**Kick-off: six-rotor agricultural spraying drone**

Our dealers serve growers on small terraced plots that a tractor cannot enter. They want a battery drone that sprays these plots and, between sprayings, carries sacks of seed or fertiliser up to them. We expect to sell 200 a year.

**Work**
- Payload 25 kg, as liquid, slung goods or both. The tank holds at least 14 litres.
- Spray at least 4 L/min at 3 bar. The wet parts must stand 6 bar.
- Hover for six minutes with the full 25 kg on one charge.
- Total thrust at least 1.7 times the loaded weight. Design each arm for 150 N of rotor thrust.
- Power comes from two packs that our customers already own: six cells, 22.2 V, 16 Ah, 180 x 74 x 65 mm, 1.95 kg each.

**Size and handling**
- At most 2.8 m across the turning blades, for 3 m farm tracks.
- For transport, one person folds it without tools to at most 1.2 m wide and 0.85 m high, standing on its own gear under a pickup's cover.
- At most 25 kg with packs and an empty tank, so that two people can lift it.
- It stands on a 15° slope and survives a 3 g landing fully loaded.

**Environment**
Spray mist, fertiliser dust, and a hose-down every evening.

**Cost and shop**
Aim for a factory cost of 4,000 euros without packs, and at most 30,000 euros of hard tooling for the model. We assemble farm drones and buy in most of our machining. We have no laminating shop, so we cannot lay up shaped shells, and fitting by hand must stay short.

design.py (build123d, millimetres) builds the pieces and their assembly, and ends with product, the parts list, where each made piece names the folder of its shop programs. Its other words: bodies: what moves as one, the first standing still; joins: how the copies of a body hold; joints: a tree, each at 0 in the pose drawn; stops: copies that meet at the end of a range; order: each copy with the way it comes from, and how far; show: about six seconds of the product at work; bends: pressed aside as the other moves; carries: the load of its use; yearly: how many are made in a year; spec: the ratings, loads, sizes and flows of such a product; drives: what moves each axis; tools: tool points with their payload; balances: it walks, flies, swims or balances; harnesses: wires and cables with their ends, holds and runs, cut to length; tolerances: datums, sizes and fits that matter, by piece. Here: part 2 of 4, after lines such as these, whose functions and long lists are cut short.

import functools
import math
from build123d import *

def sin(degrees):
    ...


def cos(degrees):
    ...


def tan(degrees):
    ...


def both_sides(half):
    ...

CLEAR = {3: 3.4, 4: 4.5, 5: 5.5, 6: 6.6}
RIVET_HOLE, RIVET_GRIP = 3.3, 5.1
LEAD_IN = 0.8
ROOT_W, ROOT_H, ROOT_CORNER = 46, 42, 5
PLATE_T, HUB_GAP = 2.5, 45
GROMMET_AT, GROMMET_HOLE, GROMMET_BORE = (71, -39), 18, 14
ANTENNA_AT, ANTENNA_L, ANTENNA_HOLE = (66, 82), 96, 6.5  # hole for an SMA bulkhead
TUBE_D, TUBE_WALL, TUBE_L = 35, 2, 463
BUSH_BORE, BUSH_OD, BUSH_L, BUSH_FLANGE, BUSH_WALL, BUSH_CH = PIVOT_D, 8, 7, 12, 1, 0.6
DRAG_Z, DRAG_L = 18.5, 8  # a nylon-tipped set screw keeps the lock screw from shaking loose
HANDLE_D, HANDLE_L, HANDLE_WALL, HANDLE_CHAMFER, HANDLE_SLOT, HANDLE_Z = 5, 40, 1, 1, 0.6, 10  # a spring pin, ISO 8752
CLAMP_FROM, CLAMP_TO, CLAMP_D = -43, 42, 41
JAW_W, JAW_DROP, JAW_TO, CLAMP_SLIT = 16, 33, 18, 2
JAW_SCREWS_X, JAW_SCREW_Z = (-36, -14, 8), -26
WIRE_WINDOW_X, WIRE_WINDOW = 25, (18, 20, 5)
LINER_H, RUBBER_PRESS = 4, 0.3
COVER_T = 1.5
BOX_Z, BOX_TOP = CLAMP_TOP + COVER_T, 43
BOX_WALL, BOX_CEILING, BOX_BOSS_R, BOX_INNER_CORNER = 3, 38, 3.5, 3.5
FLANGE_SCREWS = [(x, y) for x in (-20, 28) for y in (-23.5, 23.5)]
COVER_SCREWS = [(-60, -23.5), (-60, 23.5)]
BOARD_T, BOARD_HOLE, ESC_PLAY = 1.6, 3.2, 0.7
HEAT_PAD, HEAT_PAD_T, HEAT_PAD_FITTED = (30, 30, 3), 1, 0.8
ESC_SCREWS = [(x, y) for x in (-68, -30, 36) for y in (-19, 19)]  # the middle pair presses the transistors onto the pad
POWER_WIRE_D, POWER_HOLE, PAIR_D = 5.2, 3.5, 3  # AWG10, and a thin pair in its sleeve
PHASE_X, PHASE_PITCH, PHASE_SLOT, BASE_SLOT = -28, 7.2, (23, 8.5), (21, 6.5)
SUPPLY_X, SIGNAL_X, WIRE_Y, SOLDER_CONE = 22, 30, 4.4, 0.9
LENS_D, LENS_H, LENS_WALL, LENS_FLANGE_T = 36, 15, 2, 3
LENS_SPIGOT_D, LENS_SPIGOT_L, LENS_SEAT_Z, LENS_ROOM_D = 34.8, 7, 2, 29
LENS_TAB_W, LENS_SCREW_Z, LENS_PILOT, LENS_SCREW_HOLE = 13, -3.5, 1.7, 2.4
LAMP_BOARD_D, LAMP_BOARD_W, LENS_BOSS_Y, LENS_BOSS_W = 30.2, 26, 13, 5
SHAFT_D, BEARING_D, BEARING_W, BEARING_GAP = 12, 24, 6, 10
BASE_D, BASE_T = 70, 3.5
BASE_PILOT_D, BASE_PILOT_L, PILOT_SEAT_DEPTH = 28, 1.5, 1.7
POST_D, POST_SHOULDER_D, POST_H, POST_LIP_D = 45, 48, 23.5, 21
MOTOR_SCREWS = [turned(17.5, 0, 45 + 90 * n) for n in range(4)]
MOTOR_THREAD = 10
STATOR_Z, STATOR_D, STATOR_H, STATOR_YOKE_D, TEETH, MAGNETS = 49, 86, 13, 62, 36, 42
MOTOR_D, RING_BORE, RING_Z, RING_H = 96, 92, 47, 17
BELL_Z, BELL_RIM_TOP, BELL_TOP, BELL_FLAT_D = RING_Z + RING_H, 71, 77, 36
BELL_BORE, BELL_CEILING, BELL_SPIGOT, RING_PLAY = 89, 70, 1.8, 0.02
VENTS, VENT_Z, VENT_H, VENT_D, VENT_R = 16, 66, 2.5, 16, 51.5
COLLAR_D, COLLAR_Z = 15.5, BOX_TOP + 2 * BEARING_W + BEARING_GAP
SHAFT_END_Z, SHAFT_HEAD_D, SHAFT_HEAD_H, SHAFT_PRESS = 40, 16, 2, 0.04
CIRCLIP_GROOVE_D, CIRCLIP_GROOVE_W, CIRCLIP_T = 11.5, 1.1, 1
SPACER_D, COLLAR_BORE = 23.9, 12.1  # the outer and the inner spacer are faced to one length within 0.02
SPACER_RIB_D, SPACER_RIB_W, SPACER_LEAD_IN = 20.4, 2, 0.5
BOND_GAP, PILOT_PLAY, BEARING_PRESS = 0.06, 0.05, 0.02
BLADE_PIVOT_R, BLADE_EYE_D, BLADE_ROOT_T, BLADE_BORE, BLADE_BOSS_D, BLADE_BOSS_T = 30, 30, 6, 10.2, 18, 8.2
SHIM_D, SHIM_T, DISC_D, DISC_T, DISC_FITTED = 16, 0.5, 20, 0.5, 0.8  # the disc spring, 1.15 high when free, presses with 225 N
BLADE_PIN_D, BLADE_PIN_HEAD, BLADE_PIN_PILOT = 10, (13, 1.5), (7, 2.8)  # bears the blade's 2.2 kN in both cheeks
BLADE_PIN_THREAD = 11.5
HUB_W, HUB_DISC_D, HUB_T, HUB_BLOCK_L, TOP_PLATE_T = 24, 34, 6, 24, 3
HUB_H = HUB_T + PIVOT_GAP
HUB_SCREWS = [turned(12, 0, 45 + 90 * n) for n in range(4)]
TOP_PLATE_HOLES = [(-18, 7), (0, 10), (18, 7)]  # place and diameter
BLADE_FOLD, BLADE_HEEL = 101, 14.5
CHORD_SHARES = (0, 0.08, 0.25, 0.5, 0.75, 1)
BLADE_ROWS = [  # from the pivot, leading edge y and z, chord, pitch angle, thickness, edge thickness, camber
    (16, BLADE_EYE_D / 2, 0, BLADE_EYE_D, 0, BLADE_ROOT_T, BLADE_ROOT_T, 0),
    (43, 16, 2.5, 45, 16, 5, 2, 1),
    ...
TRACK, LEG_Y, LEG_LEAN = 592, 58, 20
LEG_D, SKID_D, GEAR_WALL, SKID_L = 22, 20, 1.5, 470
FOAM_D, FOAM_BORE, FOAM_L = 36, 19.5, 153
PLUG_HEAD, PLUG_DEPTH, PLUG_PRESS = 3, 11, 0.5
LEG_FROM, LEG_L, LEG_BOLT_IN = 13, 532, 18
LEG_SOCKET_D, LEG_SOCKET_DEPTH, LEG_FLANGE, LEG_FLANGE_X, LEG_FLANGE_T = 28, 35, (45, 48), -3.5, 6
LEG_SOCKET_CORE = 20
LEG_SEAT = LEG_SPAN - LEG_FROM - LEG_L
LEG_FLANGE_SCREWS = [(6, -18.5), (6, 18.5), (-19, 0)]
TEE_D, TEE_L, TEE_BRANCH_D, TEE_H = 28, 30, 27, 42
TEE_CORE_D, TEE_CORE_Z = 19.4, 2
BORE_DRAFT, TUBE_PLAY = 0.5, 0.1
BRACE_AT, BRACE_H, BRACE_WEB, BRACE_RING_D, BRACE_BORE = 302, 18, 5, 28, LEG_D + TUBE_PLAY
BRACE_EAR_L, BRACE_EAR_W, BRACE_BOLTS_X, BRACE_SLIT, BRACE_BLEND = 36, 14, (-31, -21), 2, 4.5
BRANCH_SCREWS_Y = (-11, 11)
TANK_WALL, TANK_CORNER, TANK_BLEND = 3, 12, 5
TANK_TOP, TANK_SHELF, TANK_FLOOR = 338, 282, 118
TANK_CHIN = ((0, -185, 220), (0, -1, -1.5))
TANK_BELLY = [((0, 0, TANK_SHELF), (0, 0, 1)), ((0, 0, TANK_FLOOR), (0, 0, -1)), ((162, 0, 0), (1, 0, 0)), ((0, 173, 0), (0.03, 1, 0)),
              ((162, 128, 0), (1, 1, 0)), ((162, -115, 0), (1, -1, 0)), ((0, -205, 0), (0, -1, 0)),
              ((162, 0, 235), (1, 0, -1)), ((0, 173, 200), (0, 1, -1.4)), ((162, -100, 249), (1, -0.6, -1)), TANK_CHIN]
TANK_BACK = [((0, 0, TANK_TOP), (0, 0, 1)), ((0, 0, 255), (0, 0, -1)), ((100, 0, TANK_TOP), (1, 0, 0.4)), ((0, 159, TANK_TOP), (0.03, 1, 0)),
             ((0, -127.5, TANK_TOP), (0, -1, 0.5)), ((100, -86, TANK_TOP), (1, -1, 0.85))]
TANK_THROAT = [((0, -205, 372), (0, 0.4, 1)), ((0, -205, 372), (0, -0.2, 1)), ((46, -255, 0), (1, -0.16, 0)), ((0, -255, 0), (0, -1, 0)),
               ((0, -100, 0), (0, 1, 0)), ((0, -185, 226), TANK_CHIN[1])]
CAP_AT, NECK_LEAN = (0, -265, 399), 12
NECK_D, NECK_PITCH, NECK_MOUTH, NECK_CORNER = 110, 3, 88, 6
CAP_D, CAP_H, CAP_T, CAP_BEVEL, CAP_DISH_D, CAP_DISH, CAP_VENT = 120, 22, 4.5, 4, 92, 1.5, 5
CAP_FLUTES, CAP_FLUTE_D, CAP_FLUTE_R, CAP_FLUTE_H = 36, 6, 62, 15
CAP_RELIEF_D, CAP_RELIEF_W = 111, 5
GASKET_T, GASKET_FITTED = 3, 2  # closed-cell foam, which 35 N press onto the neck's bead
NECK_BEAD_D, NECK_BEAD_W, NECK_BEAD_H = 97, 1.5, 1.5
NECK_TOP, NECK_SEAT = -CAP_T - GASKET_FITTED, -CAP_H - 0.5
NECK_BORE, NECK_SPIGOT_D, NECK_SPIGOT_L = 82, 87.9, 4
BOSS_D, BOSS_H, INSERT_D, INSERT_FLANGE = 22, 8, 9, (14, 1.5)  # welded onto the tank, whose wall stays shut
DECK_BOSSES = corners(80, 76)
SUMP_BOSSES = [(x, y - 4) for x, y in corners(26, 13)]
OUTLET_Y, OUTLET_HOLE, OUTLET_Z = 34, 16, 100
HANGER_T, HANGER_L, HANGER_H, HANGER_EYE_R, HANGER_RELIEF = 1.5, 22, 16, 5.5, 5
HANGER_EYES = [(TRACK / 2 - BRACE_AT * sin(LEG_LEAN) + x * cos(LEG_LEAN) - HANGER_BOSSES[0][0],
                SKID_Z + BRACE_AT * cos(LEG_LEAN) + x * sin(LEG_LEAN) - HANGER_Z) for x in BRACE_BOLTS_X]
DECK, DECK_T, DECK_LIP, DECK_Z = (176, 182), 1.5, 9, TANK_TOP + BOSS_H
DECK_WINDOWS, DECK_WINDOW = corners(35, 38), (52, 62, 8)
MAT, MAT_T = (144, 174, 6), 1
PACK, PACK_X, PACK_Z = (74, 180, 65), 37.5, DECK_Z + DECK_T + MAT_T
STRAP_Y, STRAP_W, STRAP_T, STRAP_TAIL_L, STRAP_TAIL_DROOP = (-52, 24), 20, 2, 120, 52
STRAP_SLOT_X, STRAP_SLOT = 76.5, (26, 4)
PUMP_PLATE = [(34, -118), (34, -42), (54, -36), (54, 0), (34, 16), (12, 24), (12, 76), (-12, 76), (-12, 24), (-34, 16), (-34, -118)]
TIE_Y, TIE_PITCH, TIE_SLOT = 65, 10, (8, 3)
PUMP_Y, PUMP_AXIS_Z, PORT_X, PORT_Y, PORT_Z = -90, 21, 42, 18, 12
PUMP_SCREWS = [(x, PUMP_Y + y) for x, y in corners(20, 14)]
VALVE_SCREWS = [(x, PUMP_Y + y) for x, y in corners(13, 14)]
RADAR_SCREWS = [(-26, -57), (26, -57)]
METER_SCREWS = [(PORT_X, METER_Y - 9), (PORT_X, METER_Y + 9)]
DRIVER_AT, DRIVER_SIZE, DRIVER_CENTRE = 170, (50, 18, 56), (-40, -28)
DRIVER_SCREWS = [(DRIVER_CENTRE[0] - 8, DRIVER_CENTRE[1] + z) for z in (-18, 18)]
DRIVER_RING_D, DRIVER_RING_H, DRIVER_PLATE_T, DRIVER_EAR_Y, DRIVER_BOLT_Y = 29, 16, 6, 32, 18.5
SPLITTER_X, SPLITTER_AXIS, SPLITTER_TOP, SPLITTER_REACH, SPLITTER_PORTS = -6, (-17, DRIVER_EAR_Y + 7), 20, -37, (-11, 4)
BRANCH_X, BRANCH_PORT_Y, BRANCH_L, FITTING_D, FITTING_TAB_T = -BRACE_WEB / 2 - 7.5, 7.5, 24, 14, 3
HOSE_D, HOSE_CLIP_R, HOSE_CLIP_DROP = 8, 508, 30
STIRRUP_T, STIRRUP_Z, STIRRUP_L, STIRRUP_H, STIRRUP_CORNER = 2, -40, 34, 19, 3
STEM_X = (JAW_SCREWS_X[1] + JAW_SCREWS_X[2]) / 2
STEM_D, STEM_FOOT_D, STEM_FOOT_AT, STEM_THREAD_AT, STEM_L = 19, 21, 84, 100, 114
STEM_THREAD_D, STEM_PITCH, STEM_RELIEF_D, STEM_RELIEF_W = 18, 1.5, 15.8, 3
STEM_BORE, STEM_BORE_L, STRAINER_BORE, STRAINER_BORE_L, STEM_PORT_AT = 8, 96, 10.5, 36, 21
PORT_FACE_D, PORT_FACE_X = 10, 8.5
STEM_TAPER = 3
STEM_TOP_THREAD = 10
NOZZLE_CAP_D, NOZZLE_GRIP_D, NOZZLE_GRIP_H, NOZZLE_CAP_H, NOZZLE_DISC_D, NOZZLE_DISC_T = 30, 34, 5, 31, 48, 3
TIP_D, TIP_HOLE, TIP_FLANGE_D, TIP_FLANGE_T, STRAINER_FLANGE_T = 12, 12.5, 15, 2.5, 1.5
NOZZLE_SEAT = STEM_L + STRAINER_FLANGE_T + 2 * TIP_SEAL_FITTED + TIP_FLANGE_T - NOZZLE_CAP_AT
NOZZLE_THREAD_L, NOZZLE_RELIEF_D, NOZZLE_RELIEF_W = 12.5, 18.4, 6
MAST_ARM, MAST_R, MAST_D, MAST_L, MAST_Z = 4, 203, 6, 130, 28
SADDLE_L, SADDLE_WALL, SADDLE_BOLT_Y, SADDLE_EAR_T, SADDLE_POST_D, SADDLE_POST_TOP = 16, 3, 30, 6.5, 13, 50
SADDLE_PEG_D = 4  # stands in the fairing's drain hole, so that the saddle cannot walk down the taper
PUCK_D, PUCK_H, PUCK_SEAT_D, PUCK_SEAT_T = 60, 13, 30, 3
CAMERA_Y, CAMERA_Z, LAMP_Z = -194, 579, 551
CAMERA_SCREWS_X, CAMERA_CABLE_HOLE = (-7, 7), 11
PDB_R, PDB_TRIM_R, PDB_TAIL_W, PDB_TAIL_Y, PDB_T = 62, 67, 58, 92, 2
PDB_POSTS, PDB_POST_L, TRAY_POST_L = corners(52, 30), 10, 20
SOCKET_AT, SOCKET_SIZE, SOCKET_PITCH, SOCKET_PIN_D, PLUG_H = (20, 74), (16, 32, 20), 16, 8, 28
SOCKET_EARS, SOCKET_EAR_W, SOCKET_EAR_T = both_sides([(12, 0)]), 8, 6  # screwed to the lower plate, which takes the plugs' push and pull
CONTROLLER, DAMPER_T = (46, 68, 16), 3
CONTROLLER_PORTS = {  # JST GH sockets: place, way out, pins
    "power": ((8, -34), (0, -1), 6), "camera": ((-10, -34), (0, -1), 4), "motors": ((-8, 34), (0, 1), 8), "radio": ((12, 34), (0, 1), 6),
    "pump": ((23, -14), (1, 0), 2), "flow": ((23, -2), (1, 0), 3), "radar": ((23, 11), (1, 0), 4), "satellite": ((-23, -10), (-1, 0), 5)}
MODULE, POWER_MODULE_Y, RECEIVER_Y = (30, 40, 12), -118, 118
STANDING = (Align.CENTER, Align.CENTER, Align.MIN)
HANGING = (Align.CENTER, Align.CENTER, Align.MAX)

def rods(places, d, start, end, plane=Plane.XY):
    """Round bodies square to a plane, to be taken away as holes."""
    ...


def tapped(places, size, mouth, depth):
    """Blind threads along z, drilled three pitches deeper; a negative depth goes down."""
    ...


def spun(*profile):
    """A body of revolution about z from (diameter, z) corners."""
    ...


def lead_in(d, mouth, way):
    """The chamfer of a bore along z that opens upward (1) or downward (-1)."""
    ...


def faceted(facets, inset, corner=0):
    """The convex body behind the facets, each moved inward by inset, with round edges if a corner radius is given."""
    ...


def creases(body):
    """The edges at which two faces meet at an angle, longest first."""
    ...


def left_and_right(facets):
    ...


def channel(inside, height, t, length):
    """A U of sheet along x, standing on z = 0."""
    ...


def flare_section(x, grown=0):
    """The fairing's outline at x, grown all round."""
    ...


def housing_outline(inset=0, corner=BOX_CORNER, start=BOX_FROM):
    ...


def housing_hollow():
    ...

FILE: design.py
def make_housing_cover():
    with BuildPart() as cover:
        with BuildSketch():
            add(housing_outline())
            with Locations(*FLANGE_SCREWS, *COVER_SCREWS):
                Circle(CLEAR[3] / 2, mode=Mode.SUBTRACT)
            with Locations((WIRE_WINDOW_X, 0)):
                RectangleRounded(*WIRE_WINDOW, mode=Mode.SUBTRACT)
        extrude(amount=COVER_T)
    return cover.part


def make_speed_controller():
    with BuildPart() as board:
        with BuildSketch():
            add(housing_hollow())
            offset(amount=-ESC_PLAY)
            with Locations(*ESC_SCREWS):
                Circle(BOARD_HOLE / 2, mode=Mode.SUBTRACT)
            with Locations(*[(PHASE_X, n * PHASE_PITCH) for n in (-1, 0, 1)], (SUPPLY_X, -WIRE_Y), (SUPPLY_X, WIRE_Y)):
                Circle(POWER_HOLE / 2, mode=Mode.SUBTRACT)
        extrude(amount=BOARD_T)
    return board.part


def make_heat_pad():
    with BuildPart() as pad:
        with BuildSketch():
            RectangleRounded(*HEAT_PAD)
            SlotOverall(*BASE_SLOT, rotation=90, mode=Mode.SUBTRACT)
        extrude(amount=HEAT_PAD_T)
    return pad.part


def make_phase_seal():
    """A plug round the motor's three leads; the housing's slot squeezes it from the sides, and the motor's base keeps it in."""
    with BuildPart() as seal:
        with BuildSketch():
            SlotOverall(*[size + 2 * RUBBER_PRESS for size in PHASE_SLOT], rotation=90)
            with GridLocations(0, PHASE_PITCH, 1, 3):
                Circle(POWER_WIRE_D / 2, mode=Mode.SUBTRACT)
        extrude(amount=BOX_TOP - BOX_CEILING)
    return seal.part


def make_window_liner():
    """Plugs the window of clamp and cover, and grips each wire in a hole of its own."""
    length, width, corner = WIRE_WINDOW
    with BuildPart() as liner:
        with BuildSketch():
            with Locations((WIRE_WINDOW_X, 0)):
                RectangleRounded(length + 2 * RUBBER_PRESS, width + 2 * RUBBER_PRESS, corner + RUBBER_PRESS)
            for x, d in ((SUPPLY_X, POWER_WIRE_D), (SIGNAL_X, PAIR_D)):
                with Locations((x, -WIRE_Y), (x, WIRE_Y)):
                    Circle(d / 2, mode=Mode.SUBTRACT)
        extrude(amount=LINER_H)
    return liner.part


def lens_room():
    mouth = LENS_SPIGOT_D - 2 * LENS_WALL
    with BuildPart(mode=Mode.PRIVATE) as room:
        add(spun((0, -LENS_SPIGOT_L), (mouth, -LENS_SPIGOT_L), (mouth - 0.3, LENS_SEAT_Z), (LENS_ROOM_D, LENS_SEAT_Z),
                 (LENS_ROOM_D - 0.6, LENS_H - LENS_WALL - 1), (LENS_ROOM_D - 2.6, LENS_H - LENS_WALL), (0, LENS_H - LENS_WALL)))
        with BuildSketch(Plane.XY.offset(LENS_H - LENS_WALL)):  # ribs that take the two screws
            with GridLocations(0, 2 * LENS_BOSS_Y + LENS_BOSS_W, 1, 2):
                RectangleRounded(LENS_BOSS_W, LENS_BOSS_W, 1)
        extrude(amount=LENS_WALL - LENS_H - LENS_SPIGOT_L, taper=1, mode=Mode.SUBTRACT)
    return room.part


def lens_blank():
    with BuildPart() as lens:
        Cone(LENS_D / 2, LENS_D / 2 - 1.5, LENS_H, align=STANDING)
        fillet(lens.edges().group_by(Axis.Z)[-1], 3)
        with BuildSketch():
            Circle(CLAMP_D / 2)
            RectangleRounded(JAW_DROP, LENS_TAB_W, 3, align=(Align.MIN, Align.CENTER))
        extrude(amount=LENS_FLANGE_T)
        Cone(LENS_SPIGOT_D / 2 - 0.1, LENS_SPIGOT_D / 2, LENS_SPIGOT_L, align=HANGING)
        with Locations((0, 0, LENS_H)):
            Cone(9, 6, 1, align=STANDING)  # bull's eye
        add(lens_room(), mode=Mode.SUBTRACT)
    return lens.part


def make_lamp_lens():
    with BuildPart() as lens:
        add(lens_blank())
        add(rods([(0, LENS_SCREW_Z)], LENS_PILOT, -LENS_D, LENS_D, Plane.XZ), mode=Mode.SUBTRACT)
    return lens.part


def make_lamp_board():
    with BuildPart() as board:
        with BuildSketch():
            Circle(LAMP_BOARD_D / 2)
            Rectangle(2 * LAMP_BOARD_D, LAMP_BOARD_W, mode=Mode.INTERSECT)
        extrude(amount=BOARD_T)
    return board.part


# Motor


def make_motor_base():
    seat, post, bore, fit = STATOR_Z - BOX_TOP, POST_D - BOND_GAP, COLLAR_Z - BOX_TOP, BEARING_D - BEARING_PRESS
    pilot = BASE_PILOT_D - PILOT_PLAY
    with BuildPart() as base:
        add(spun((fit + 0.6, -BASE_PILOT_L), (pilot - 1, -BASE_PILOT_L), (pilot, 0.5 - BASE_PILOT_L), (pilot, 0), (BASE_D, 0), (BASE_D, BASE_T),
                 (POST_SHOULDER_D, BASE_T), (POST_SHOULDER_D, seat), (post, seat), (post, POST_H - 0.5),
                 (post - 1, POST_H), (POST_LIP_D, POST_H), (POST_LIP_D, bore), (fit, bore), (fit, 0.3 - BASE_PILOT_L)))
        add(tapped(MOTOR_SCREWS, 4, 0, MOTOR_THREAD), mode=Mode.SUBTRACT)
        with BuildSketch():
            with Locations((PHASE_X, 0)):
                SlotOverall(*BASE_SLOT, rotation=90)
        extrude(amount=BASE_T, mode=Mode.SUBTRACT)
    return base.part


def make_bell():
    """Balanced to G6.3 with putty once ring and shaft are in; its two blades are paired by their moment."""
    spigot = RING_BORE - RING_PLAY
    with BuildPart() as bell:
        add(spun((SHAFT_D, BELL_CEILING), (BELL_BORE, BELL_CEILING), (BELL_BORE, BELL_Z - BELL_SPIGOT), (spigot, BELL_Z - BELL_SPIGOT), (spigot, BELL_Z),
                 (MOTOR_D, BELL_Z), (MOTOR_D, BELL_RIM_TOP), (MOTOR_D - 2, BELL_RIM_TOP + 1), (BELL_FLAT_D, BELL_TOP), (SHAFT_D + 1, BELL_TOP), (SHAFT_D, BELL_TOP - 0.5)))
        with BuildSketch(Plane.XY.offset(VENT_Z)):
            with PolarLocations(VENT_R, VENTS):
                Circle(VENT_D / 2)
        extrude(amount=VENT_H, mode=Mode.SUBTRACT)
        add(rods(HUB_SCREWS, 3, BELL_CEILING, BELL_TOP), mode=Mode.SUBTRACT)
    return bell.part


def make_motor_shaft():
    seat, head, groove, top = SHAFT_D + SHAFT_PRESS, SHAFT_HEAD_D - PILOT_PLAY, BOX_TOP - CIRCLIP_GROOVE_W, BELL_TOP + SHAFT_HEAD_H
    with BuildPart() as shaft:
        add(spun((0, SHAFT_END_Z), (SHAFT_D - 1, SHAFT_END_Z), (SHAFT_D, SHAFT_END_Z + 0.5), (SHAFT_D, groove), (CIRCLIP_GROOVE_D, groove),
                 (CIRCLIP_GROOVE_D, BOX_TOP), (SHAFT_D, BOX_TOP), (SHAFT_D, BELL_CEILING), (seat, BELL_CEILING + 0.5), (seat, BELL_TOP),
                 (head, BELL_TOP), (head, top - 0.4), (head - 0.8, top), (0, top)))
    return shaft.part


def sleeve(outside, inside, length):
    with BuildPart() as tube:
        with BuildSketch():
            Circle(outside / 2)
            Circle(inside / 2, mode=Mode.SUBTRACT)
        extrude(amount=length)
    return tube.part


def make_bearing_spacer():
    return sleeve(SPACER_D, POST_LIP_D, BEARING_GAP)


def make_inner_spacer():
    """Passes the force that presses the shaft in from inner ring to inner ring, past the balls; its rib centres it until the shaft comes."""
    low, high, mouth = (BEARING_GAP - SPACER_RIB_W) / 2, (BEARING_GAP + SPACER_RIB_W) / 2, COLLAR_BORE + 2 * SPACER_LEAD_IN
    with BuildPart() as spacer:
        add(spun((COLLAR_BORE, 0), (COLLAR_D, 0), (COLLAR_D, low), (SPACER_RIB_D, low), (SPACER_RIB_D, high), (COLLAR_D, high),
                 (COLLAR_D, BEARING_GAP), (mouth, BEARING_GAP), (COLLAR_BORE, BEARING_GAP - SPACER_LEAD_IN)))
    return spacer.part


def make_shaft_collar():
    return sleeve(COLLAR_D, COLLAR_BORE, BELL_CEILING - COLLAR_Z)


# Propeller


def propeller_outline():
    with BuildSketch(mode=Mode.PRIVATE) as outline:
        SlotCenterToCenter(2 * BLADE_PIVOT_R, HUB_W)
        Circle(HUB_DISC_D / 2)
        fillet(outline.vertices().filter_by(lambda v: abs(v.X) < HUB_DISC_D / 2), 10)
        with Locations(*HUB_SCREWS):
            Circle(CLEAR[3] / 2, mode=Mode.SUBTRACT)
    return outline.sketch.face()


def make_propeller_hub():
    with BuildPart() as hub:
        extrude(propeller_outline(), amount=HUB_H)
        with Locations((0, 0, HUB_T)):
            with PolarLocations(HUB_BLOCK_L / 2, 2):
                Box(2 * BLADE_PIVOT_R, HUB_DISC_D, HUB_H, align=(Align.MIN, Align.CENTER, Align.MIN), mode=Mode.SUBTRACT)
        for d, depth in ((BLADE_PIN_D, HUB_T), (BLADE_PIN_HEAD[0] + 0.5, BLADE_PIN_HEAD[1])):
            add(rods(both_sides([(BLADE_PIVOT_R, 0)]), d, 0, depth), mode=Mode.SUBTRACT)
        add(rods([(0, 0)], SHAFT_HEAD_D, 0, HUB_H), mode=Mode.SUBTRACT)  # centres on the shaft's head
    return hub.part


def propeller_plate_blank():
    with BuildPart() as plate:
        with BuildSketch():
            add(propeller_outline())
            for x, d in TOP_PLATE_HOLES:
                with Locations((x, 0)):
                    Circle(d / 2, mode=Mode.SUBTRACT)
        extrude(amount=TOP_PLATE_T)
    return plate.part


def make_propeller_plate():
    with BuildPart() as plate:
        add(propeller_plate_blank())
        add(rods(both_sides([(BLADE_PIVOT_R, 0)]), BLADE_PIN_PILOT[0], 0, TOP_PLATE_T), mode=Mode.SUBTRACT)
    return plate.part


def blade_pin_profile():
    """From the pilot in the top plate down to the head; the seat above the head is pressed into the hub."""
    (head, head_h), (pilot, pilot_l) = BLADE_PIN_HEAD, BLADE_PIN_PILOT
    pilot, journal, seat = pilot - PILOT_PLAY, BLADE_PIN_D - PILOT_PLAY, BLADE_PIN_D + SHAFT_PRESS
    return [(pilot - 0.6, HUB_H + pilot_l), (pilot, HUB_H + pilot_l - 0.3), (pilot, HUB_H), (journal - 0.4, HUB_H), (journal, HUB_H - 0.2),
            (journal, HUB_T), (seat, HUB_T - 0.5), (seat, head_h), (head, head_h), (head, 0)]


def make_blade_pin():
    profile = blade_pin_profile()
    top = profile[0][1]
    with BuildPart() as pin:
        add(spun((0, top), *profile, (0, 0)))
        add(tapped([(0, 0)], 5, top, -BLADE_PIN_THREAD), mode=Mode.SUBTRACT)
    return pin.part


def blade_point(row, share, side):
    """On the upper (1) or lower (-1) skin or the camber line (0), a share of the chord behind the leading edge."""
    x, y, z, chord, pitch, thick, edge, camber = row
    swell = 2.6 * math.sqrt(share) * (1 - share)
    lift = 4 * camber * share * (1 - share) + side * (edge + (thick - edge) * swell) / 2
    return Vector(x, y - share * chord * cos(pitch), z - share * chord * sin(pitch) + lift)


def aerofoil(row):
    upper, lower = ([blade_point(row, s, side) for s in CHORD_SHARES] for side in (1, -1))
    return Face(Wire([Edge.make_spline(upper, parameters=CHORD_SHARES), Edge.make_line(upper[-1], lower[-1]),
                      Edge.make_spline(lower, parameters=CHORD_SHARES), Edge.make_line(lower[0], upper[0])]))


def make_blade_ccw():
    with BuildPart() as wing:
        loft([aerofoil(row) for row in BLADE_ROWS])
        with BuildSketch():
            Circle(BLADE_EYE_D / 2)
            Rectangle(BLADE_ROWS[0][0], BLADE_EYE_D, align=(Align.MIN, Align.CENTER))
            Circle(BLADE_BORE / 2, mode=Mode.SUBTRACT)
            split(bisect_by=Plane.YZ.offset(-BLADE_HEEL))  # a flat for the gate
        extrude(amount=BLADE_ROOT_T / 2, both=True)
        with BuildSketch():
            Circle(BLADE_BOSS_D / 2)
            Circle(BLADE_BORE / 2, mode=Mode.SUBTRACT)
        extrude(amount=BLADE_BOSS_T / 2, both=True)
    return wing.part


def make_blade_cw():
    with BuildPart() as wing:
        add(mirror(make_blade_ccw(), about=Plane.XZ, mode=Mode.PRIVATE))
    return wing.part


# Landing gear


def make_leg():
    with BuildPart() as leg:
        add(sleeve(LEG_D, LEG_D - 2 * GEAR_WALL, LEG_L))
        add(rods([(0, LEG_BOLT_IN), (0, LEG_L - LEG_BOLT_IN)], CLEAR[3], -LEG_D, LEG_D, Plane.XZ), mode=Mode.SUBTRACT)
        add(rods([(0, BRACE_AT - LEG_FROM)], RIVET_HOLE, -LEG_D, LEG_D, Plane.XZ), mode=Mode.SUBTRACT)
    return leg.part


def make_skid():
    with BuildPart() as skid:
        with BuildSketch(Plane.XZ):
            Circle(SKID_D / 2)
            Circle(SKID_D / 2 - GEAR_WALL, mode=Mode.SUBTRACT)
        extrude(amount=SKID_L / 2, both=True)
        add(rods(both_sides([(LEG_Y, 0)]), CLEAR[3], -SKID_D, SKID_D, Plane.YZ), mode=Mode.SUBTRACT)
    return skid.part


def make_foam_sleeve():
    return sleeve(FOAM_D, FOAM_BORE, FOAM_L)


def leg_bore(floor, mouth):
    """A drafted seat for a leg's end, with a lead-in at the tee's top."""
    d = LEG_D + TUBE_PLAY
    wide = d + 2 * (TEE_H - floor) * tan(BORE_DRAFT)
    return spun((0, floor), (d, floor), (wide, TEE_H - LEAD_IN), (wide + 3 * LEAD_IN, TEE_H + LEAD_IN / 2), (wide + 4 * LEAD_IN, mouth), (0, mouth))


def leg_flange_plane():
    return Plane.XY.rotated((0, LEG_LEAN, 0))


def leg_socket_blank():
    """z runs up the leg; the flange lies aslant on it."""
    face, mouth = leg_flange_plane(), -LEG_SEAT - LEG_SOCKET_DEPTH
    with BuildPart() as socket:
        with BuildSketch(face):
            with Locations((LEG_FLANGE_X, 0)):
                RectangleRounded(*LEG_FLANGE, 9)
        with BuildSketch(face.offset(-LEG_FLANGE_T)):
            with Locations((LEG_FLANGE_X + LEG_FLANGE_T * tan(LEG_LEAN), 0)):
                RectangleRounded(LEG_FLANGE[0] - 0.4, LEG_FLANGE[1] - 0.4, 8.8)
        loft()
        add(spun((0, mouth), (LEG_SOCKET_D - 1, mouth), (LEG_SOCKET_D + 0.2, 10), (0, 10)))
        split(bisect_by=face, keep=Keep.BOTTOM)
        add(rods([(0, 0)], LEG_SOCKET_CORE, mouth, 10), mode=Mode.SUBTRACT)
    return socket.part


def make_leg_socket():
    with BuildPart() as socket:
        add(leg_socket_blank())
        add(rods([(0, 0)], LEG_D + TUBE_PLAY, -LEG_SEAT - LEG_SOCKET_DEPTH, -LEG_SEAT), mode=Mode.SUBTRACT)
        add(lead_in(LEG_D + TUBE_PLAY, -LEG_SEAT - LEG_SOCKET_DEPTH, -1), mode=Mode.SUBTRACT)
        add(rods(LEG_FLANGE_SCREWS, CLEAR[4], -LEG_FLANGE_T, 0, leg_flange_plane()), mode=Mode.SUBTRACT)
        add(rods([(0, -LEG_SEAT - LEG_BOLT_IN)], CLEAR[3], -LEG_D, LEG_D, Plane.XZ), mode=Mode.SUBTRACT)
    return socket.part


def tee_room(mouth):
    return leg_bore(LEG_FROM, mouth) + spun((0, TEE_CORE_Z), (TEE_CORE_D - 0.2, TEE_CORE_Z), (TEE_CORE_D, LEG_FROM), (0, LEG_FROM))


def skid_tee_blank():
    bore, taper = SKID_D + TUBE_PLAY, TEE_L * tan(BORE_DRAFT)
    with BuildPart() as tee:
        add(spun((0, -TEE_L / 2), (TEE_D - 2, -TEE_L / 2), (TEE_D, 0), (TEE_D - 2, TEE_L / 2), (0, TEE_L / 2)).rotate(Axis.X, 90))
        Cylinder(TEE_BRANCH_D / 2, TEE_H, align=STANDING)
        add(spun((0, -TEE_L / 2), (bore + taper, -TEE_L / 2), (bore, 0), (bore + taper, TEE_L / 2), (0, TEE_L / 2)).rotate(Axis.X, 90), mode=Mode.SUBTRACT)
        add(tee_room(TEE_H + 1), mode=Mode.SUBTRACT)
    return tee.part


def make_skid_tee():
    with BuildPart() as tee:
        add(skid_tee_blank())
        add(rods([(0, LEG_FROM + LEG_BOLT_IN)], CLEAR[3], -TEE_D, TEE_D, Plane.XZ), mode=Mode.SUBTRACT)
        add(rods([(0, 0)], CLEAR[3], -TEE_D, TEE_D, Plane.YZ), mode=Mode.SUBTRACT)
    return tee.part


def brace_outline():
    with BuildSketch(mode=Mode.PRIVATE) as outline:
        Rectangle(BRACE_WEB, 2 * LEG_Y)
        with Locations((0, -LEG_Y), (0, LEG_Y)):
            Circle(BRACE_RING_D / 2)
            Rectangle(BRACE_EAR_L, BRACE_EAR_W, align=(Align.MAX, Align.CENTER))
        fillet(outline.vertices().filter_by(lambda v: -BRACE_RING_D / 2 < v.X < BRACE_WEB), BRACE_BLEND)
        fillet(outline.vertices().group_by(Axis.X)[0], 2)
    return outline.sketch.face()


def make_leg_brace():
    """A bar with a slit collar for each leg; the collars' ears carry the tank."""
    legs = [(0, -LEG_Y), (0, LEG_Y)]
    with BuildPart() as brace:
        with BuildSketch():
            add(brace_outline())
            with Locations(*legs):
                Circle(BRACE_BORE / 2, mode=Mode.SUBTRACT)
                Rectangle(BRACE_EAR_L, BRACE_SLIT, align=(Align.MAX, Align.CENTER), mode=Mode.SUBTRACT)
        extrude(amount=BRACE_H / 2, both=True)
        with Locations(*legs):
            add(lead_in(BRACE_BORE, -BRACE_H / 2, -1), mode=Mode.SUBTRACT)
        for side in (1, -1):
            add(rods([(0, 0)], RIVET_HOLE, side * LEG_Y, 2 * side * LEG_Y, Plane.XZ), mode=Mode.SUBTRACT)
        add(rods([(x, 0) for x in BRACE_BOLTS_X], CLEAR[4], -2 * LEG_Y, 2 * LEG_Y, Plane.XZ), mode=Mode.SUBTRACT)
        add(rods([(y, 0) for y in BRANCH_SCREWS_Y], 3, -BRACE_WEB, BRACE_WEB, Plane.YZ), mode=Mode.SUBTRACT)
    return brace.part


def make_driver_bracket():
    """A slit collar on the front right leg, with a plate for the pump driver and a seat for the hose splitter."""
    along_leg = Plane.XY.rotated((0, -LEG_LEAN, 0))
    with BuildPart() as bracket:
        with BuildSketch(Plane.XZ):
            with Locations(DRIVER_CENTRE):
                RectangleRounded(DRIVER_SIZE[0] - 4, DRIVER_SIZE[2] - 4, 4)
            Polygon((-20, -2), (-20, -22), (-8, -11), (-8, 2), align=None)
        extrude(amount=DRIVER_PLATE_T)
        with BuildSketch(along_leg):
            Circle(DRIVER_RING_D / 2)
            Rectangle(12, DRIVER_BOLT_Y + 5, align=(Align.CENTER, Align.MIN))
            Rectangle(11, DRIVER_EAR_Y, align=(Align.MAX, Align.MIN))
        extrude(amount=DRIVER_RING_H / 2, both=True)
        with BuildSketch(along_leg):
            Circle((LEG_D + TUBE_PLAY) / 2)
            Rectangle(2, DRIVER_EAR_Y, align=(Align.CENTER, Align.MIN))
        extrude(amount=2 * DRIVER_RING_H, both=True, mode=Mode.SUBTRACT)
        add(rods([(DRIVER_BOLT_Y, 0)], CLEAR[3], -12, 12, Plane.YZ).rotate(Axis.Y, -LEG_LEAN), mode=Mode.SUBTRACT)
        add(rods([(SPLITTER_X, 0)], 2.3, -DRIVER_EAR_Y, 10 - DRIVER_EAR_Y, Plane.XZ).rotate(Axis.Y, -LEG_LEAN), mode=Mode.SUBTRACT)
        add(rods(DRIVER_SCREWS, CLEAR[3], 0, DRIVER_PLATE_T, Plane.XZ), mode=Mode.SUBTRACT)
    return bracket.part


# Tank


def cap_plane():
    return Plane(CAP_AT, x_dir=(1, 0, 0), z_dir=(0, -sin(NECK_LEAN), cos(NECK_LEAN)))


@functools.cache
def tank_body(inset):
    with BuildPart(mode=Mode.PRIVATE) as body:
        with BuildSketch(cap_plane().offset(NECK_SEAT - inset)):
            Circle(NECK_D / 2 - inset)
        extrude(amount=-2 * NECK_D)
        split(bisect_by=Plane(TANK_CHIN[0], z_dir=TANK_CHIN[1]).offset(-inset - 1), keep=Keep.BOTTOM)
        fillet(body.edges().filter_by(GeomType.LINE, reverse=True), NECK_CORNER - inset)
        for facets in (TANK_THROAT, TANK_BELLY, TANK_BACK):
            add(faceted(left_and_right(facets), inset, TANK_CORNER))
        fillet(creases(body.part), TANK_BLEND + inset)
    return body.part


def make_tank():
    with BuildPart() as tank:
        add(tank_body(0))
        add(tank_body(TANK_WALL), mode=Mode.SUBTRACT)
        add(rods([(0, 0)], NECK_MOUTH, NECK_SEAT - 2 * TANK_WALL, 0, cap_plane()), mode=Mode.SUBTRACT)
        add(rods([(0, OUTLET_Y)], OUTLET_HOLE, TANK_FLOOR - 1, TANK_FLOOR + TANK_WALL + 1), mode=Mode.SUBTRACT)
    return tank.part


def neck_bead(side):
    """The outer (1) or inner (-1) flank of the sealing bead, from its crest down."""
    return [(NECK_BEAD_D + side * NECK_BEAD_W, NECK_TOP), (NECK_BEAD_D + side * (NECK_BEAD_W + NECK_BEAD_H), NECK_TOP - NECK_BEAD_H)]


def make_filler_neck():
    """Threaded M110 x 3, and spin-welded onto the tank."""
    foot, rim = NECK_SEAT - NECK_SPIGOT_L, NECK_TOP - NECK_BEAD_H
    with BuildPart() as neck:
        add(spun((NECK_BORE, rim), *neck_bead(-1)[::-1], *neck_bead(1), (NECK_D - 3, rim), (NECK_D, rim - 1.5), (NECK_D, NECK_SEAT),
                 (NECK_SPIGOT_D, NECK_SEAT), (NECK_SPIGOT_D, foot), (NECK_BORE, foot)))
    return neck.part


def make_filler_cap():
    relief = -CAP_T - CAP_RELIEF_W
    with BuildPart() as cap:
        add(spun((CAP_VENT, -CAP_DISH), (CAP_DISH_D, -CAP_DISH), (CAP_DISH_D, 0), (CAP_D - 2 * CAP_BEVEL, 0), (CAP_D, -CAP_BEVEL), (CAP_D, -CAP_H), (NECK_D, -CAP_H),
                 (NECK_D, relief), (CAP_RELIEF_D, relief), (CAP_RELIEF_D, -CAP_T), (CAP_VENT, -CAP_T)))
        with PolarLocations(CAP_FLUTE_R, CAP_FLUTES):
            Cylinder(CAP_FLUTE_D / 2, CAP_FLUTE_H, align=HANGING, mode=Mode.SUBTRACT)
    return cap.part


def make_cap_gasket():
    return sleeve(CAP_RELIEF_D + 0.1, NECK_MOUTH, GASKET_T)


def make_tank_hanger():
    with BuildPart() as hanger:
        add(channel(BRACE_EAR_W, HANGER_H, HANGER_T, HANGER_L))
        with BuildSketch(Plane.XZ.offset(BRACE_EAR_W / 2), Plane.XZ.offset(-BRACE_EAR_W / 2 - HANGER_T)):
            add(hanger_cheek())
        extrude(amount=HANGER_T)
        add(rods([(0, 0)], CLEAR[5], 0, HANGER_T), mode=Mode.SUBTRACT)
    return hanger.part


def hanger_cheek():
    near, far = (Vector(eye) for eye in HANGER_EYES)
    with BuildSketch(mode=Mode.PRIVATE) as cheek:
        Polygon((HANGER_L / 2, HANGER_RELIEF), (HANGER_L / 2 + 3, HANGER_RELIEF), (near.X, near.Y - 4), (far.X, far.Y), (far.X, far.Y + HANGER_EYE_R), (HANGER_L / 2, HANGER_H), align=None)
        SlotCenterPoint((near + far) / 2, far, 2 * HANGER_EYE_R)
        with Locations(*HANGER_EYES):
            Circle(CLEAR[4] / 2, mode=Mode.SUBTRACT)
    return cheek.sketch.face()


def deck_openings():
    with BuildSketch(mode=Mode.PRIVATE) as openings:
        with Locations(*DECK_BOSSES):
            Circle(CLEAR[5] / 2)
        with Locations(*DECK_WINDOWS):
            RectangleRounded(*DECK_WINDOW)
        with Locations(*both_sides([(STRAP_SLOT_X, y) for y in STRAP_Y])):
            SlotOverall(*STRAP_SLOT, rotation=90)
    return openings.sketch


def make_battery_plate():
    """A lip at each end keeps the packs from sliding lengthwise."""
    with BuildPart() as plate:
        add(channel(DECK[1], DECK_LIP, DECK_T, DECK[0]))
        extrude(deck_openings(), amount=DECK_T, mode=Mode.SUBTRACT)
    return plate.part


def make_battery_mat():
    """Keeps the soft packs from chafing on the plate."""
    with BuildPart() as mat:
        with BuildSketch():
            RectangleRounded(*MAT)
            with Locations(*DECK_WINDOWS):
                RectangleRounded(*DECK_WINDOW, mode=Mode.SUBTRACT)
        extrude(amount=MAT_T)
    return mat.part

def make_pump_plate():
    with BuildPart() as plate:
        with BuildSketch() as outline:
            Polygon(*PUMP_PLATE, align=None)
            fillet(outline.vertices(), 4)
            with Locations(*SUMP_BOSSES):
                Circle(CLEAR[5] / 2, mode=Mode.SUBTRACT)
            with Locations(*PUMP_SCREWS, *RADAR_SCREWS, *METER_SCREWS):
                Circle(CLEAR[3] / 2, mode=Mode.SUBTRACT)
            with Locations((0, TIE_Y - TIE_PITCH / 2), (0, TIE_Y + TIE_PITCH / 2)):
                SlotOverall(*TIE_SLOT, mode=Mode.SUBTRACT)
        extrude(amount=PLATE_T)
    return plate.part


# Drop nozzle


def make_nozzle_stirrup():
    with BuildPart() as stirrup:
        add(channel(JAW_W, STIRRUP_H, STIRRUP_T, STIRRUP_L))
        fillet(stirrup.edges().filter_by(Axis.Y).group_by(Axis.Z)[-1], STIRRUP_CORNER)
        add(rods([(x - STEM_X, JAW_SCREW_Z - STIRRUP_Z) for x in JAW_SCREWS_X[1:]], CLEAR[4], -JAW_W, JAW_W, Plane.XZ), mode=Mode.SUBTRACT)
        add(rods([(0, 0)], CLEAR[5], 0, STIRRUP_T), mode=Mode.SUBTRACT)
    return stirrup.part


def make_nozzle_stem():
    thread = -STEM_THREAD_AT - STEM_RELIEF_W
    with BuildPart() as stem:
        add(spun((0, 0), (STEM_D - 1, 0), (STEM_D, -0.5), (STEM_D, STEM_TAPER - STEM_FOOT_AT), (STEM_FOOT_D, -STEM_FOOT_AT), (STEM_FOOT_D, -STEM_THREAD_AT),
                 (STEM_RELIEF_D, -STEM_THREAD_AT), (STEM_RELIEF_D, thread), (STEM_THREAD_D, thread), (STEM_THREAD_D, 1 - STEM_L), (STEM_THREAD_D - 2, -STEM_L), (0, -STEM_L)))
        add(rods([(0, 0)], STRAINER_BORE, -STEM_L, STRAINER_BORE_L - STEM_L), mode=Mode.SUBTRACT)
        add(rods([(0, 0)], STEM_BORE, -STEM_L, STEM_BORE_L - STEM_L), mode=Mode.SUBTRACT)
        add(tapped([(0, 0)], 5, 0, -STEM_TOP_THREAD), mode=Mode.SUBTRACT)
        add(rods([(0, -STEM_PORT_AT)], 5, -STEM_D, 0, Plane.YZ), mode=Mode.SUBTRACT)
        add(rods([(0, -STEM_PORT_AT)], PORT_FACE_D, -STEM_D, -PORT_FACE_X, Plane.YZ), mode=Mode.SUBTRACT)  # seat of the barb's seal
    return stem.part


def make_nozzle_cap():
    disc, relief, core = NOZZLE_DISC_T - NOZZLE_CAP_H, -NOZZLE_THREAD_L - NOZZLE_RELIEF_W, STEM_THREAD_D - STEM_PITCH
    with BuildPart() as cap:
        add(spun((0, 0), (NOZZLE_GRIP_D - 1, 0), (NOZZLE_GRIP_D, -0.5), (NOZZLE_GRIP_D, -NOZZLE_GRIP_H), (NOZZLE_CAP_D, -NOZZLE_GRIP_H), (NOZZLE_CAP_D, disc),
                 (NOZZLE_DISC_D - 2, disc), (NOZZLE_DISC_D, disc - 1), (NOZZLE_DISC_D, -NOZZLE_CAP_H), (0, -NOZZLE_CAP_H)))
        add(spun((0, 0), (STEM_THREAD_D, 0), (STEM_THREAD_D, -NOZZLE_THREAD_L), (NOZZLE_RELIEF_D, -NOZZLE_THREAD_L), (NOZZLE_RELIEF_D, relief), (core, relief),
                 (core, -NOZZLE_SEAT), (TIP_HOLE, -NOZZLE_SEAT), (TIP_HOLE, -NOZZLE_CAP_H), (0, -NOZZLE_CAP_H)), mode=Mode.SUBTRACT)
    return cap.part


# Antenna mast


def saddle_half():
    """The upper half of a band round the inner arm, with an ear on each side."""
    ends = (MAST_R - SADDLE_L / 2, MAST_R + SADDLE_L / 2)
    with BuildPart(mode=Mode.PRIVATE) as band:
        loft([flare_section(x, SADDLE_WALL) for x in ends])
        with Locations((MAST_R, 0, 0.5)):
            Box(SADDLE_L, 2 * SADDLE_BOLT_Y + 9, SADDLE_EAR_T, align=STANDING)
        loft([flare_section(x) for x in (ends[0] - 1, ends[1] + 1)], mode=Mode.SUBTRACT)
        split(bisect_by=Plane.XY.offset(0.5))
        add(rods([(MAST_R, -SADDLE_BOLT_Y), (MAST_R, SADDLE_BOLT_Y)], CLEAR[3], 0, ROOT_H), mode=Mode.SUBTRACT)
    return band.part


def make_mast_strap():
    with BuildPart() as strap:
        add(saddle_half())
        add(rods([(MAST_R, 0)], SADDLE_PEG_D, TUBE_D / 2 + 0.5, ROOT_H / 2 + 1))
    return strap.part


def make_mast_saddle():
    with BuildPart() as saddle:
        add(saddle_half())
        with Locations((MAST_R, 0, ROOT_H / 2 + 1)):
            Cone(SADDLE_POST_D / 2 + 1, SADDLE_POST_D / 2 - 1, SADDLE_POST_TOP - ROOT_H / 2 - 1, align=STANDING)
        add(rods([(MAST_R, 0)], MAST_D + 0.2, MAST_Z, SADDLE_POST_TOP), mode=Mode.SUBTRACT)
    return saddle.part


def make_mast():
    with BuildPart() as mast:
        Cylinder(MAST_D / 2, MAST_L, align=STANDING)
    return mast.part


def make_antenna_seat():
    with BuildPart() as seat:
        add(spun((0, 0), (MAST_D + 0.2, 0), (MAST_D + 0.2, -9), (10, -9), (12, 0), (PUCK_SEAT_D, 0), (PUCK_SEAT_D, PUCK_SEAT_T), (0, PUCK_SEAT_T)))
    return seat.part


# Standard parts


def hexagon(across, start, end):
    with BuildPart(mode=Mode.PRIVATE) as prism:
        with BuildSketch(Plane.XY.offset(start)):
            RegularPolygon(across / 2, 6, major_radius=False)
        extrude(amount=end - start)
    return prism.part


def shank(d, length):
    return (0, -length), (0.77 * d, -length), (d, 0.12 * d - length)


def cap_screw(d, length):
    """ISO 4762"""
    head, key = {3: (5.5, 2.5), 4: (7, 3), 5: (8.5, 4)}[d]
    with BuildPart() as screw:
        add(spun(*shank(d, length), (d, 0), (head, 0), (head, 0.9 * d), (0.9 * head, d), (0, d)))
        add(hexagon(key, 0.45 * d, d), mode=Mode.SUBTRACT)
    return screw.part


def button_screw(d, length):
    """ISO 7380"""
    high, (head, key) = 0.55 * d, {3: (5.7, 2), 4: (7.6, 2.5), 5: (9.5, 3)}[d]
    with BuildPart() as screw:
        add(spun(*shank(d, length), (d, 0), (head, 0), (head, 0.15 * high), (0.8 * head, 0.65 * high), (0.45 * head, high), (0, high)))
        add(hexagon(key, 0.4 * high, high), mode=Mode.SUBTRACT)
    return screw.part


def sunk_screw(d, length):
    """ISO 10642"""
    with BuildPart() as screw:
        add(spun(*shank(d, length), (d, -0.62 * d), (2.24 * d, 0), (0, 0)))
        add(hexagon(2.5, -0.44 * d, 0), mode=Mode.SUBTRACT)
    return screw.part


def tapping_screw(d, length):
    head, high = 1.9 * d, 0.83 * d
    with BuildPart() as screw:
        add(spun((0, -length), (0.2 * d, -length), (d, 0.8 * d - length), (d, 0), (head, 0), (head, 0.58 * high), (0.66 * head, high), (0, high)))
        with Locations((0, 0, high)):
            with PolarLocations(0, 2, angular_range=180):
                Box(d, 0.2 * d, high / 2, align=HANGING, mode=Mode.SUBTRACT)
    return screw.part


def lock_nut(d):
    """ISO 10511"""
    across = {3: 5.5, 4: 7}[d]
    with BuildPart() as nut:
        add(hexagon(across, 0, 0.8 * d))
        add(spun((0, 0.8 * d), (0.95 * across, 0.8 * d), (0.8 * across, d + 1), (0, d + 1)))
        Hole(d / 2)
    return nut.part


def standoff(d, length, depth, stud=0):
    """Tapped at the top; tapped at the foot too, unless it has a stud there."""
    with BuildPart() as post:
        add(hexagon({3: 5.5, 4: 7}[d], 0, length))
        add(rods([(0, 0)], d, length - depth, length), mode=Mode.SUBTRACT)
        add(rods([(0, 0)], d, 0, -stud or depth), mode=Mode.ADD if stud else Mode.SUBTRACT)
    return post.part


def blind_rivet(grip):
    return spun((2, 1.3), (4.5, 1.05), (6.5, 0.45), (6.5, 0), (3.2, 0), (3.2, -grip), (4.6, -grip - 0.8), (3.4, -grip - 3), (0, -grip - 3), (0, 0.4), (2, 0.4))


def boss_insert():
    """Knurled; its flange lies under the boss's plastic, so it can't pull out."""
    flange, t = INSERT_FLANGE
    return spun((5, 0), (flange, 0), (flange, t), (INSERT_D, t), (INSERT_D, BOSS_H), (5, BOSS_H))


def tank_boss():
    flange, t = INSERT_FLANGE
    return spun((flange, 0), (BOSS_D, 0), (BOSS_D, 3), (BOSS_D - 3, BOSS_H), (INSERT_D, BOSS_H), (INSERT_D, t), (flange, t))


def spring_pin():
    with BuildPart() as pin:
        with Locations((0, 0, -HANDLE_L / 2)):
            Cylinder(HANDLE_D / 2, HANDLE_L)
            chamfer(pin.edges().filter_by(GeomType.CIRCLE), HANDLE_CHAMFER, 0.5 * HANDLE_WALL)
            Cylinder(HANDLE_D / 2 - HANDLE_WALL, HANDLE_L, mode=Mode.SUBTRACT)
        with Locations((0, -HANDLE_D / 2, -HANDLE_L / 2)):
            Box(HANDLE_SLOT, HANDLE_D, HANDLE_L, mode=Mode.SUBTRACT)
    return pin.part


def drag_screw():
    with BuildPart() as screw:
        add(spun((0, 0), (2, 0), (2, 1), (3.2, 1), (4, 1.4), (4, DRAG_L - 0.4), (3.2, DRAG_L), (0, DRAG_L)))
        add(hexagon(2, DRAG_L - 2.5, DRAG_L), mode=Mode.SUBTRACT)
    return screw.part


def disc_spring():
    """DIN 2093 C 20, as fitted: the inner edge on the shim, the outer one on the plate."""
    return spun((BLADE_BORE, 0), (DISC_D, DISC_FITTED - DISC_T), (DISC_D, DISC_FITTED), (BLADE_BORE, DISC_T))


def ear_clamp():
    with BuildPart() as clamp:
        with BuildSketch():
            Circle(HOSE_D / 2 + 0.5)
            Rectangle(HOSE_D / 2 + 3, 3, align=(Align.MAX, Align.CENTER))
            Circle(HOSE_D / 2, mode=Mode.SUBTRACT)
            Rectangle(HOSE_D / 2 + 2.5, 2, align=(Align.MAX, Align.CENTER), mode=Mode.SUBTRACT)
        extrude(amount=5)
    return clamp.part


def hinge_bush():
    lead = BUSH_CH * math.tan(math.radians(20))
    with BuildPart() as bush:
        with Locations((0, 0, BUSH_WALL - BUSH_L)):
            Cylinder(BUSH_OD / 2, BUSH_L, align=(Align.CENTER, Align.CENTER, Align.MIN))
        chamfer(bush.edges().filter_by(GeomType.CIRCLE).sort_by(Axis.Z)[0], BUSH_CH, lead, reference=bush.faces().filter_by(GeomType.CYLINDER)[0])
        Cylinder(BUSH_FLANGE / 2, BUSH_WALL, align=(Align.CENTER, Align.CENTER, Align.MIN))
        Cylinder(BUSH_BORE / 2, 3 * BUSH_L, mode=Mode.SUBTRACT)
        fillet(bush.edges().filter_by(GeomType.CIRCLE).group_by(Axis.Z)[-1].sort_by(SortBy.RADIUS)[0], 0.9 * BUSH_WALL)  # the bend
        with Locations((0, -BUSH_FLANGE / 2, 0)):
            Box(0.1 + 0.008 * BUSH_OD, BUSH_FLANGE, 3 * BUSH_L, mode=Mode.SUBTRACT)  # the joint
    return bush.part


def e_clip(groove):
    """DIN 6799"""
    with BuildPart() as clip:
        add(sleeve(2 * groove + 1, groove, 0.7))
        Box(2 * groove, 0.82 * groove, 2, align=(Align.MIN, Align.CENTER, Align.CENTER), mode=Mode.SUBTRACT)
    return clip.part


def circlip():
    with BuildPart() as ring:
        with BuildSketch():
            with Locations((0, 0.4)):
                Circle(7.2)
            with Locations((-3.4, -6.5), (3.4, -6.5)):
                Circle(1.8)
                Circle(0.85, mode=Mode.SUBTRACT)
            Circle(CIRCLIP_GROOVE_D / 2, mode=Mode.SUBTRACT)
            Rectangle(3.3, 12, align=(Align.CENTER, Align.MAX), mode=Mode.SUBTRACT)
        extrude(amount=CIRCLIP_T)
    return ring.part


def bearing_outer_ring():
    return spun((20.4, 0), (BEARING_D, 0), (BEARING_D, BEARING_W), (20.4, BEARING_W), (20.4, BEARING_W - 0.3), (15.9, BEARING_W - 0.3), (15.9, 0.3), (20.4, 0.3))


def tube_plug():
    bore = SKID_D - 2 * GEAR_WALL
    with BuildPart() as plug:
        add(spun((0, PLUG_HEAD), (SKID_D - 2, PLUG_HEAD), (SKID_D, PLUG_HEAD - 1), (SKID_D, 0), (bore - 2.4, 0), (bore - 2.4, -PLUG_DEPTH),
                 (bore - 4.8, -PLUG_DEPTH), (bore - 4.8, 0), (0, 0)))
        with Locations(*[(0, 0, -2.4 * n) for n in range(1, 5)]):  # ribs, which bend back in the tube
            add(spun((bore - 3, 0), (bore + PLUG_PRESS, 0.4), (bore + PLUG_PRESS, 0.9), (bore - 3, 0.9)))
    return plug.part


def grommet():
    lip = GROMMET_HOLE + 4
    return spun((GROMMET_BORE, -2), (lip, -2), (lip, 0), (GROMMET_HOLE, 0), (GROMMET_HOLE, PLATE_T), (lip, PLATE_T), (lip, PLATE_T + 2), (GROMMET_BORE, PLATE_T + 2))


# Bought units


def stator():
    with BuildPart() as core:
        with BuildSketch(Plane.XY.offset(STATOR_Z)):
            Circle(STATOR_YOKE_D / 2)
            with PolarLocations(STATOR_D / 2 - 0.1, TEETH):
                Rectangle(13, 3, align=(Align.MAX, Align.CENTER))
            Circle(POST_D / 2, mode=Mode.SUBTRACT)
        extrude(amount=STATOR_H)
        with Locations((0, 0, STATOR_Z + STATOR_H / 2)):
            with PolarLocations((STATOR_D + STATOR_YOKE_D) / 4, TEETH):
                Box(9, 5.2, STATOR_H + 4)  # coils
    return core.part


def magnet_ring():
    with BuildPart() as ring:
        with Locations((0, 0, RING_Z)):
            add(sleeve(MOTOR_D, RING_BORE, RING_H))
        with Locations((0, 0, STATOR_Z)):
            with PolarLocations(STATOR_D / 2 + 0.4, MAGNETS):
                Box(3, 5.2, STATOR_H, align=(Align.MIN, Align.CENTER, Align.MIN))
    return ring.part


def battery_pack():
    with BuildPart() as pack:
        Box(*PACK, align=STANDING)
        fillet(pack.edges(), 5)
        with BuildSketch(Plane.XZ.offset(PACK[1] / 2)):  # the shrink wrap's open end
            with Locations((0, PACK[2] / 2)):
                RectangleRounded(42, 38, 7)
        extrude(amount=-1, mode=Mode.SUBTRACT)
    return pack.part


def battery_straps():
    wide, high = 2 * PACK_X + PACK[0], PACK[2] + DECK_T + MAT_T
    with BuildPart() as straps:
        with BuildSketch(*[Plane.XZ.offset(-y) for y in STRAP_Y]):
            for grown, mode in ((STRAP_T, Mode.ADD), (0, Mode.SUBTRACT)):
                with BuildSketch(mode=mode) as loop:
                    with Locations((0, high / 2)):
                        Rectangle(wide + 2 * grown, high + 2 * grown)
                    fillet(loop.vertices().group_by(Axis.Y)[-1], 5 + grown)
                    fillet(loop.vertices().group_by(Axis.Y)[0], 0.4 + grown)
        extrude(amount=STRAP_W / 2, both=True)
        with BuildSketch(Plane.YZ.offset(wide / 2 + STRAP_T)):  # buckles
            with Locations(*[(y, high / 2) for y in STRAP_Y]):
                RectangleRounded(STRAP_W + 7, 16, 3)
                RectangleRounded(STRAP_W + 1, 9, 1, mode=Mode.SUBTRACT)
        extrude(amount=3)
        with BuildSketch(Plane.XZ.offset(-STRAP_Y[1])):  # the rear strap's free end
            with Locations((wide / 2 + STRAP_T / 4, high / 2)):
                Rectangle(STRAP_TAIL_L, STRAP_T, rotation=-STRAP_TAIL_DROOP, align=Align.MIN)
        extrude(amount=STRAP_W / 2, both=True)
        with BuildSketch(Plane.YZ):  # carrying handle
            with BuildLine():
                ThreePointArc((STRAP_Y[0], high + 0.5), (sum(STRAP_Y) / 2, high + 12), (STRAP_Y[1], high + 0.5))
                ThreePointArc((STRAP_Y[0] + 3, high + 0.5), (sum(STRAP_Y) / 2, high + 10.5), (STRAP_Y[1] - 3, high + 0.5))
                Line((STRAP_Y[0], high + 0.5), (STRAP_Y[0] + 3, high + 0.5))
                Line((STRAP_Y[1], high + 0.5), (STRAP_Y[1] - 3, high + 0.5))
            make_face()
        extrude(amount=STRAP_W / 2, both=True)
    return straps.part


def connector_shell(start, end, inset=0):
    with BuildPart(mode=Mode.PRIVATE) as shell:
        with BuildSketch(Plane.XY.offset(start)):
            RectangleRounded(SOCKET_SIZE[0] - 2 * inset, SOCKET_SIZE[1] - 2 * inset, 4 - inset)
        extrude(amount=end - start)
    return shell.part


def battery_socket():
    with BuildPart() as socket:
        add(connector_shell(0, SOCKET_SIZE[2]))
        with BuildSketch(Plane.XY.offset(SOCKET_SIZE[2] - PDB_POST_L)):
            SlotCenterToCenter(2 * SOCKET_EARS[0][0], SOCKET_EAR_W)
            with Locations(*SOCKET_EARS):
                Circle(1.5, mode=Mode.SUBTRACT)
        extrude(amount=SOCKET_EAR_T)
        add(connector_shell(0, 12, 1.5), mode=Mode.SUBTRACT)
        add(rods([(0, -SOCKET_PITCH / 2), (0, SOCKET_PITCH / 2)], SOCKET_PIN_D, SOCKET_SIZE[2], SOCKET_SIZE[2] + PDB_T + 1))
    return socket.part


def battery_plug():
    with BuildPart() as plug:
        add(connector_shell(-PLUG_H, 0))
        add(connector_shell(0, 12, 1.5))
    return plug.part


def flight_controller():
    with BuildPart() as case:
        Box(*CONTROLLER, align=STANDING)
        fillet(case.edges().filter_by(Axis.Z), 3)
        chamfer(case.edges().group_by(Axis.Z)[-1], 1)
        for place, out, pins in CONTROLLER_PORTS.values():
            with Locations(Plane((*place, CONTROLLER[2] / 2), x_dir=(0, 0, 1), z_dir=(*out, 0))):
                Box(4.6, 1.25 * pins + 1.8, 3.2, align=HANGING, mode=Mode.SUBTRACT)
    return case.part


def module():
    with BuildPart() as case:
        Box(*MODULE, align=STANDING)
        fillet(case.edges().filter_by(Axis.Z), 2)
        chamfer(case.edges().group_by(Axis.Z)[-1], 0.8)
    return case.part


def rod_antenna():
    """With an SMA bulkhead, 1/4-36."""
    return spun((0, -9), (6.35, -9), (6.35, 0), (11, 0), (11, 6), (8, 7), (8, 12), (9, 13), (9, 28), (8.4, 29), (7.6, ANTENNA_L - 2), (5, ANTENNA_L), (0, ANTENNA_L))


def antenna_nut():
    with BuildPart() as nut:
        add(hexagon(8, -2, 0))
        Hole(6.35 / 2)
    return nut.part


def satellite_antenna():
    with BuildPart() as puck:
        Cylinder(PUCK_D / 2, PUCK_H, align=STANDING)
        fillet(puck.edges().group_by(Axis.Z)[-1], 7)
        fillet(puck.edges().group_by(Axis.Z)[0], 2)
    return puck.part


def camera():
    back = Plane.XZ.offset(-CAMERA_Y)
    with BuildPart() as unit:
        with BuildSketch(back):
            with Locations((0, (CAMERA_Z + LAMP_Z) / 2 + 6)):
                RectangleRounded(26, CAMERA_Z - LAMP_Z + 14, 4)
        extrude(amount=22)
        with Locations(back * Pos(0, CAMERA_Z)):
            add(spun((0, 20), (13, 20), (13, 32), (17, 33), (17, 42), (13, 42), (12, 40), (0, 40)))
        with Locations(back * Pos(0, LAMP_Z)):
            add(spun((0, 0), (18, 0), (20, 10), (32, 18), (32, 48), (36, 50), (36, 58), (31, 58), (30, 56), (0, 56)))
        add(rods([(x, CAMERA_Z) for x in CAMERA_SCREWS_X], 3, 0, 7, back), mode=Mode.SUBTRACT)
    return unit.part


def pump_axis():
    return Plane((0, PUMP_Y, PUMP_AXIS_Z), x_dir=(1, 0, 0), z_dir=(0, 1, 0))


def pump():
    ports = [(-PORT_X, PORT_Z), (PORT_X, PORT_Z)]
    with BuildPart() as unit:
        with Locations((0, PUMP_Y)):
            Box(60, 48, 2 * PUMP_AXIS_Z, align=STANDING)
        fillet(unit.edges().filter_by(Axis.Z), 8)
        with Locations(pump_axis()):
            add(spun((0, -40), (24, -40), (34, -34), (34, -20), (38, 20), (38, 34), (36, 34), (36, 80), (32, 82), (0, 82)))
            add(spun((0, 2), (14, 2), (14, 14), (5.1, 14), (5.1, 38), (23, 38), (23, 76), (5.1, 76), (5.1, 82), (0, 82)), mode=Mode.SUBTRACT)
        add(rods([(PUMP_Y, PORT_Z)], FITTING_D - 1, -PORT_X, PORT_X, Plane.YZ))
        add(rods(ports, FITTING_D, -PUMP_Y - PORT_Y, 8 - PUMP_Y, Plane.XZ))
        add(rods(ports, 6, -PUMP_Y - PORT_Y, -PUMP_Y, Plane.XZ), mode=Mode.SUBTRACT)
        add(rods(PUMP_SCREWS, 3, 0, 7), mode=Mode.SUBTRACT)
        add(rods(VALVE_SCREWS, 3, 2 * PUMP_AXIS_Z - 8, 2 * PUMP_AXIS_Z), mode=Mode.SUBTRACT)
    return unit.part


def pump_rotor():
    with BuildPart() as rotor:
        with Locations(pump_axis()):
            add(spun((0, 2.2), (5, 2.2), (5, 38.2), (22, 38.2), (22, 75.8), (5, 75.8), (5, 81), (0, 81)))
        add(rods([(1, 0)], 10, 4, 12, pump_axis()))  # the eccentric
    return rotor.part
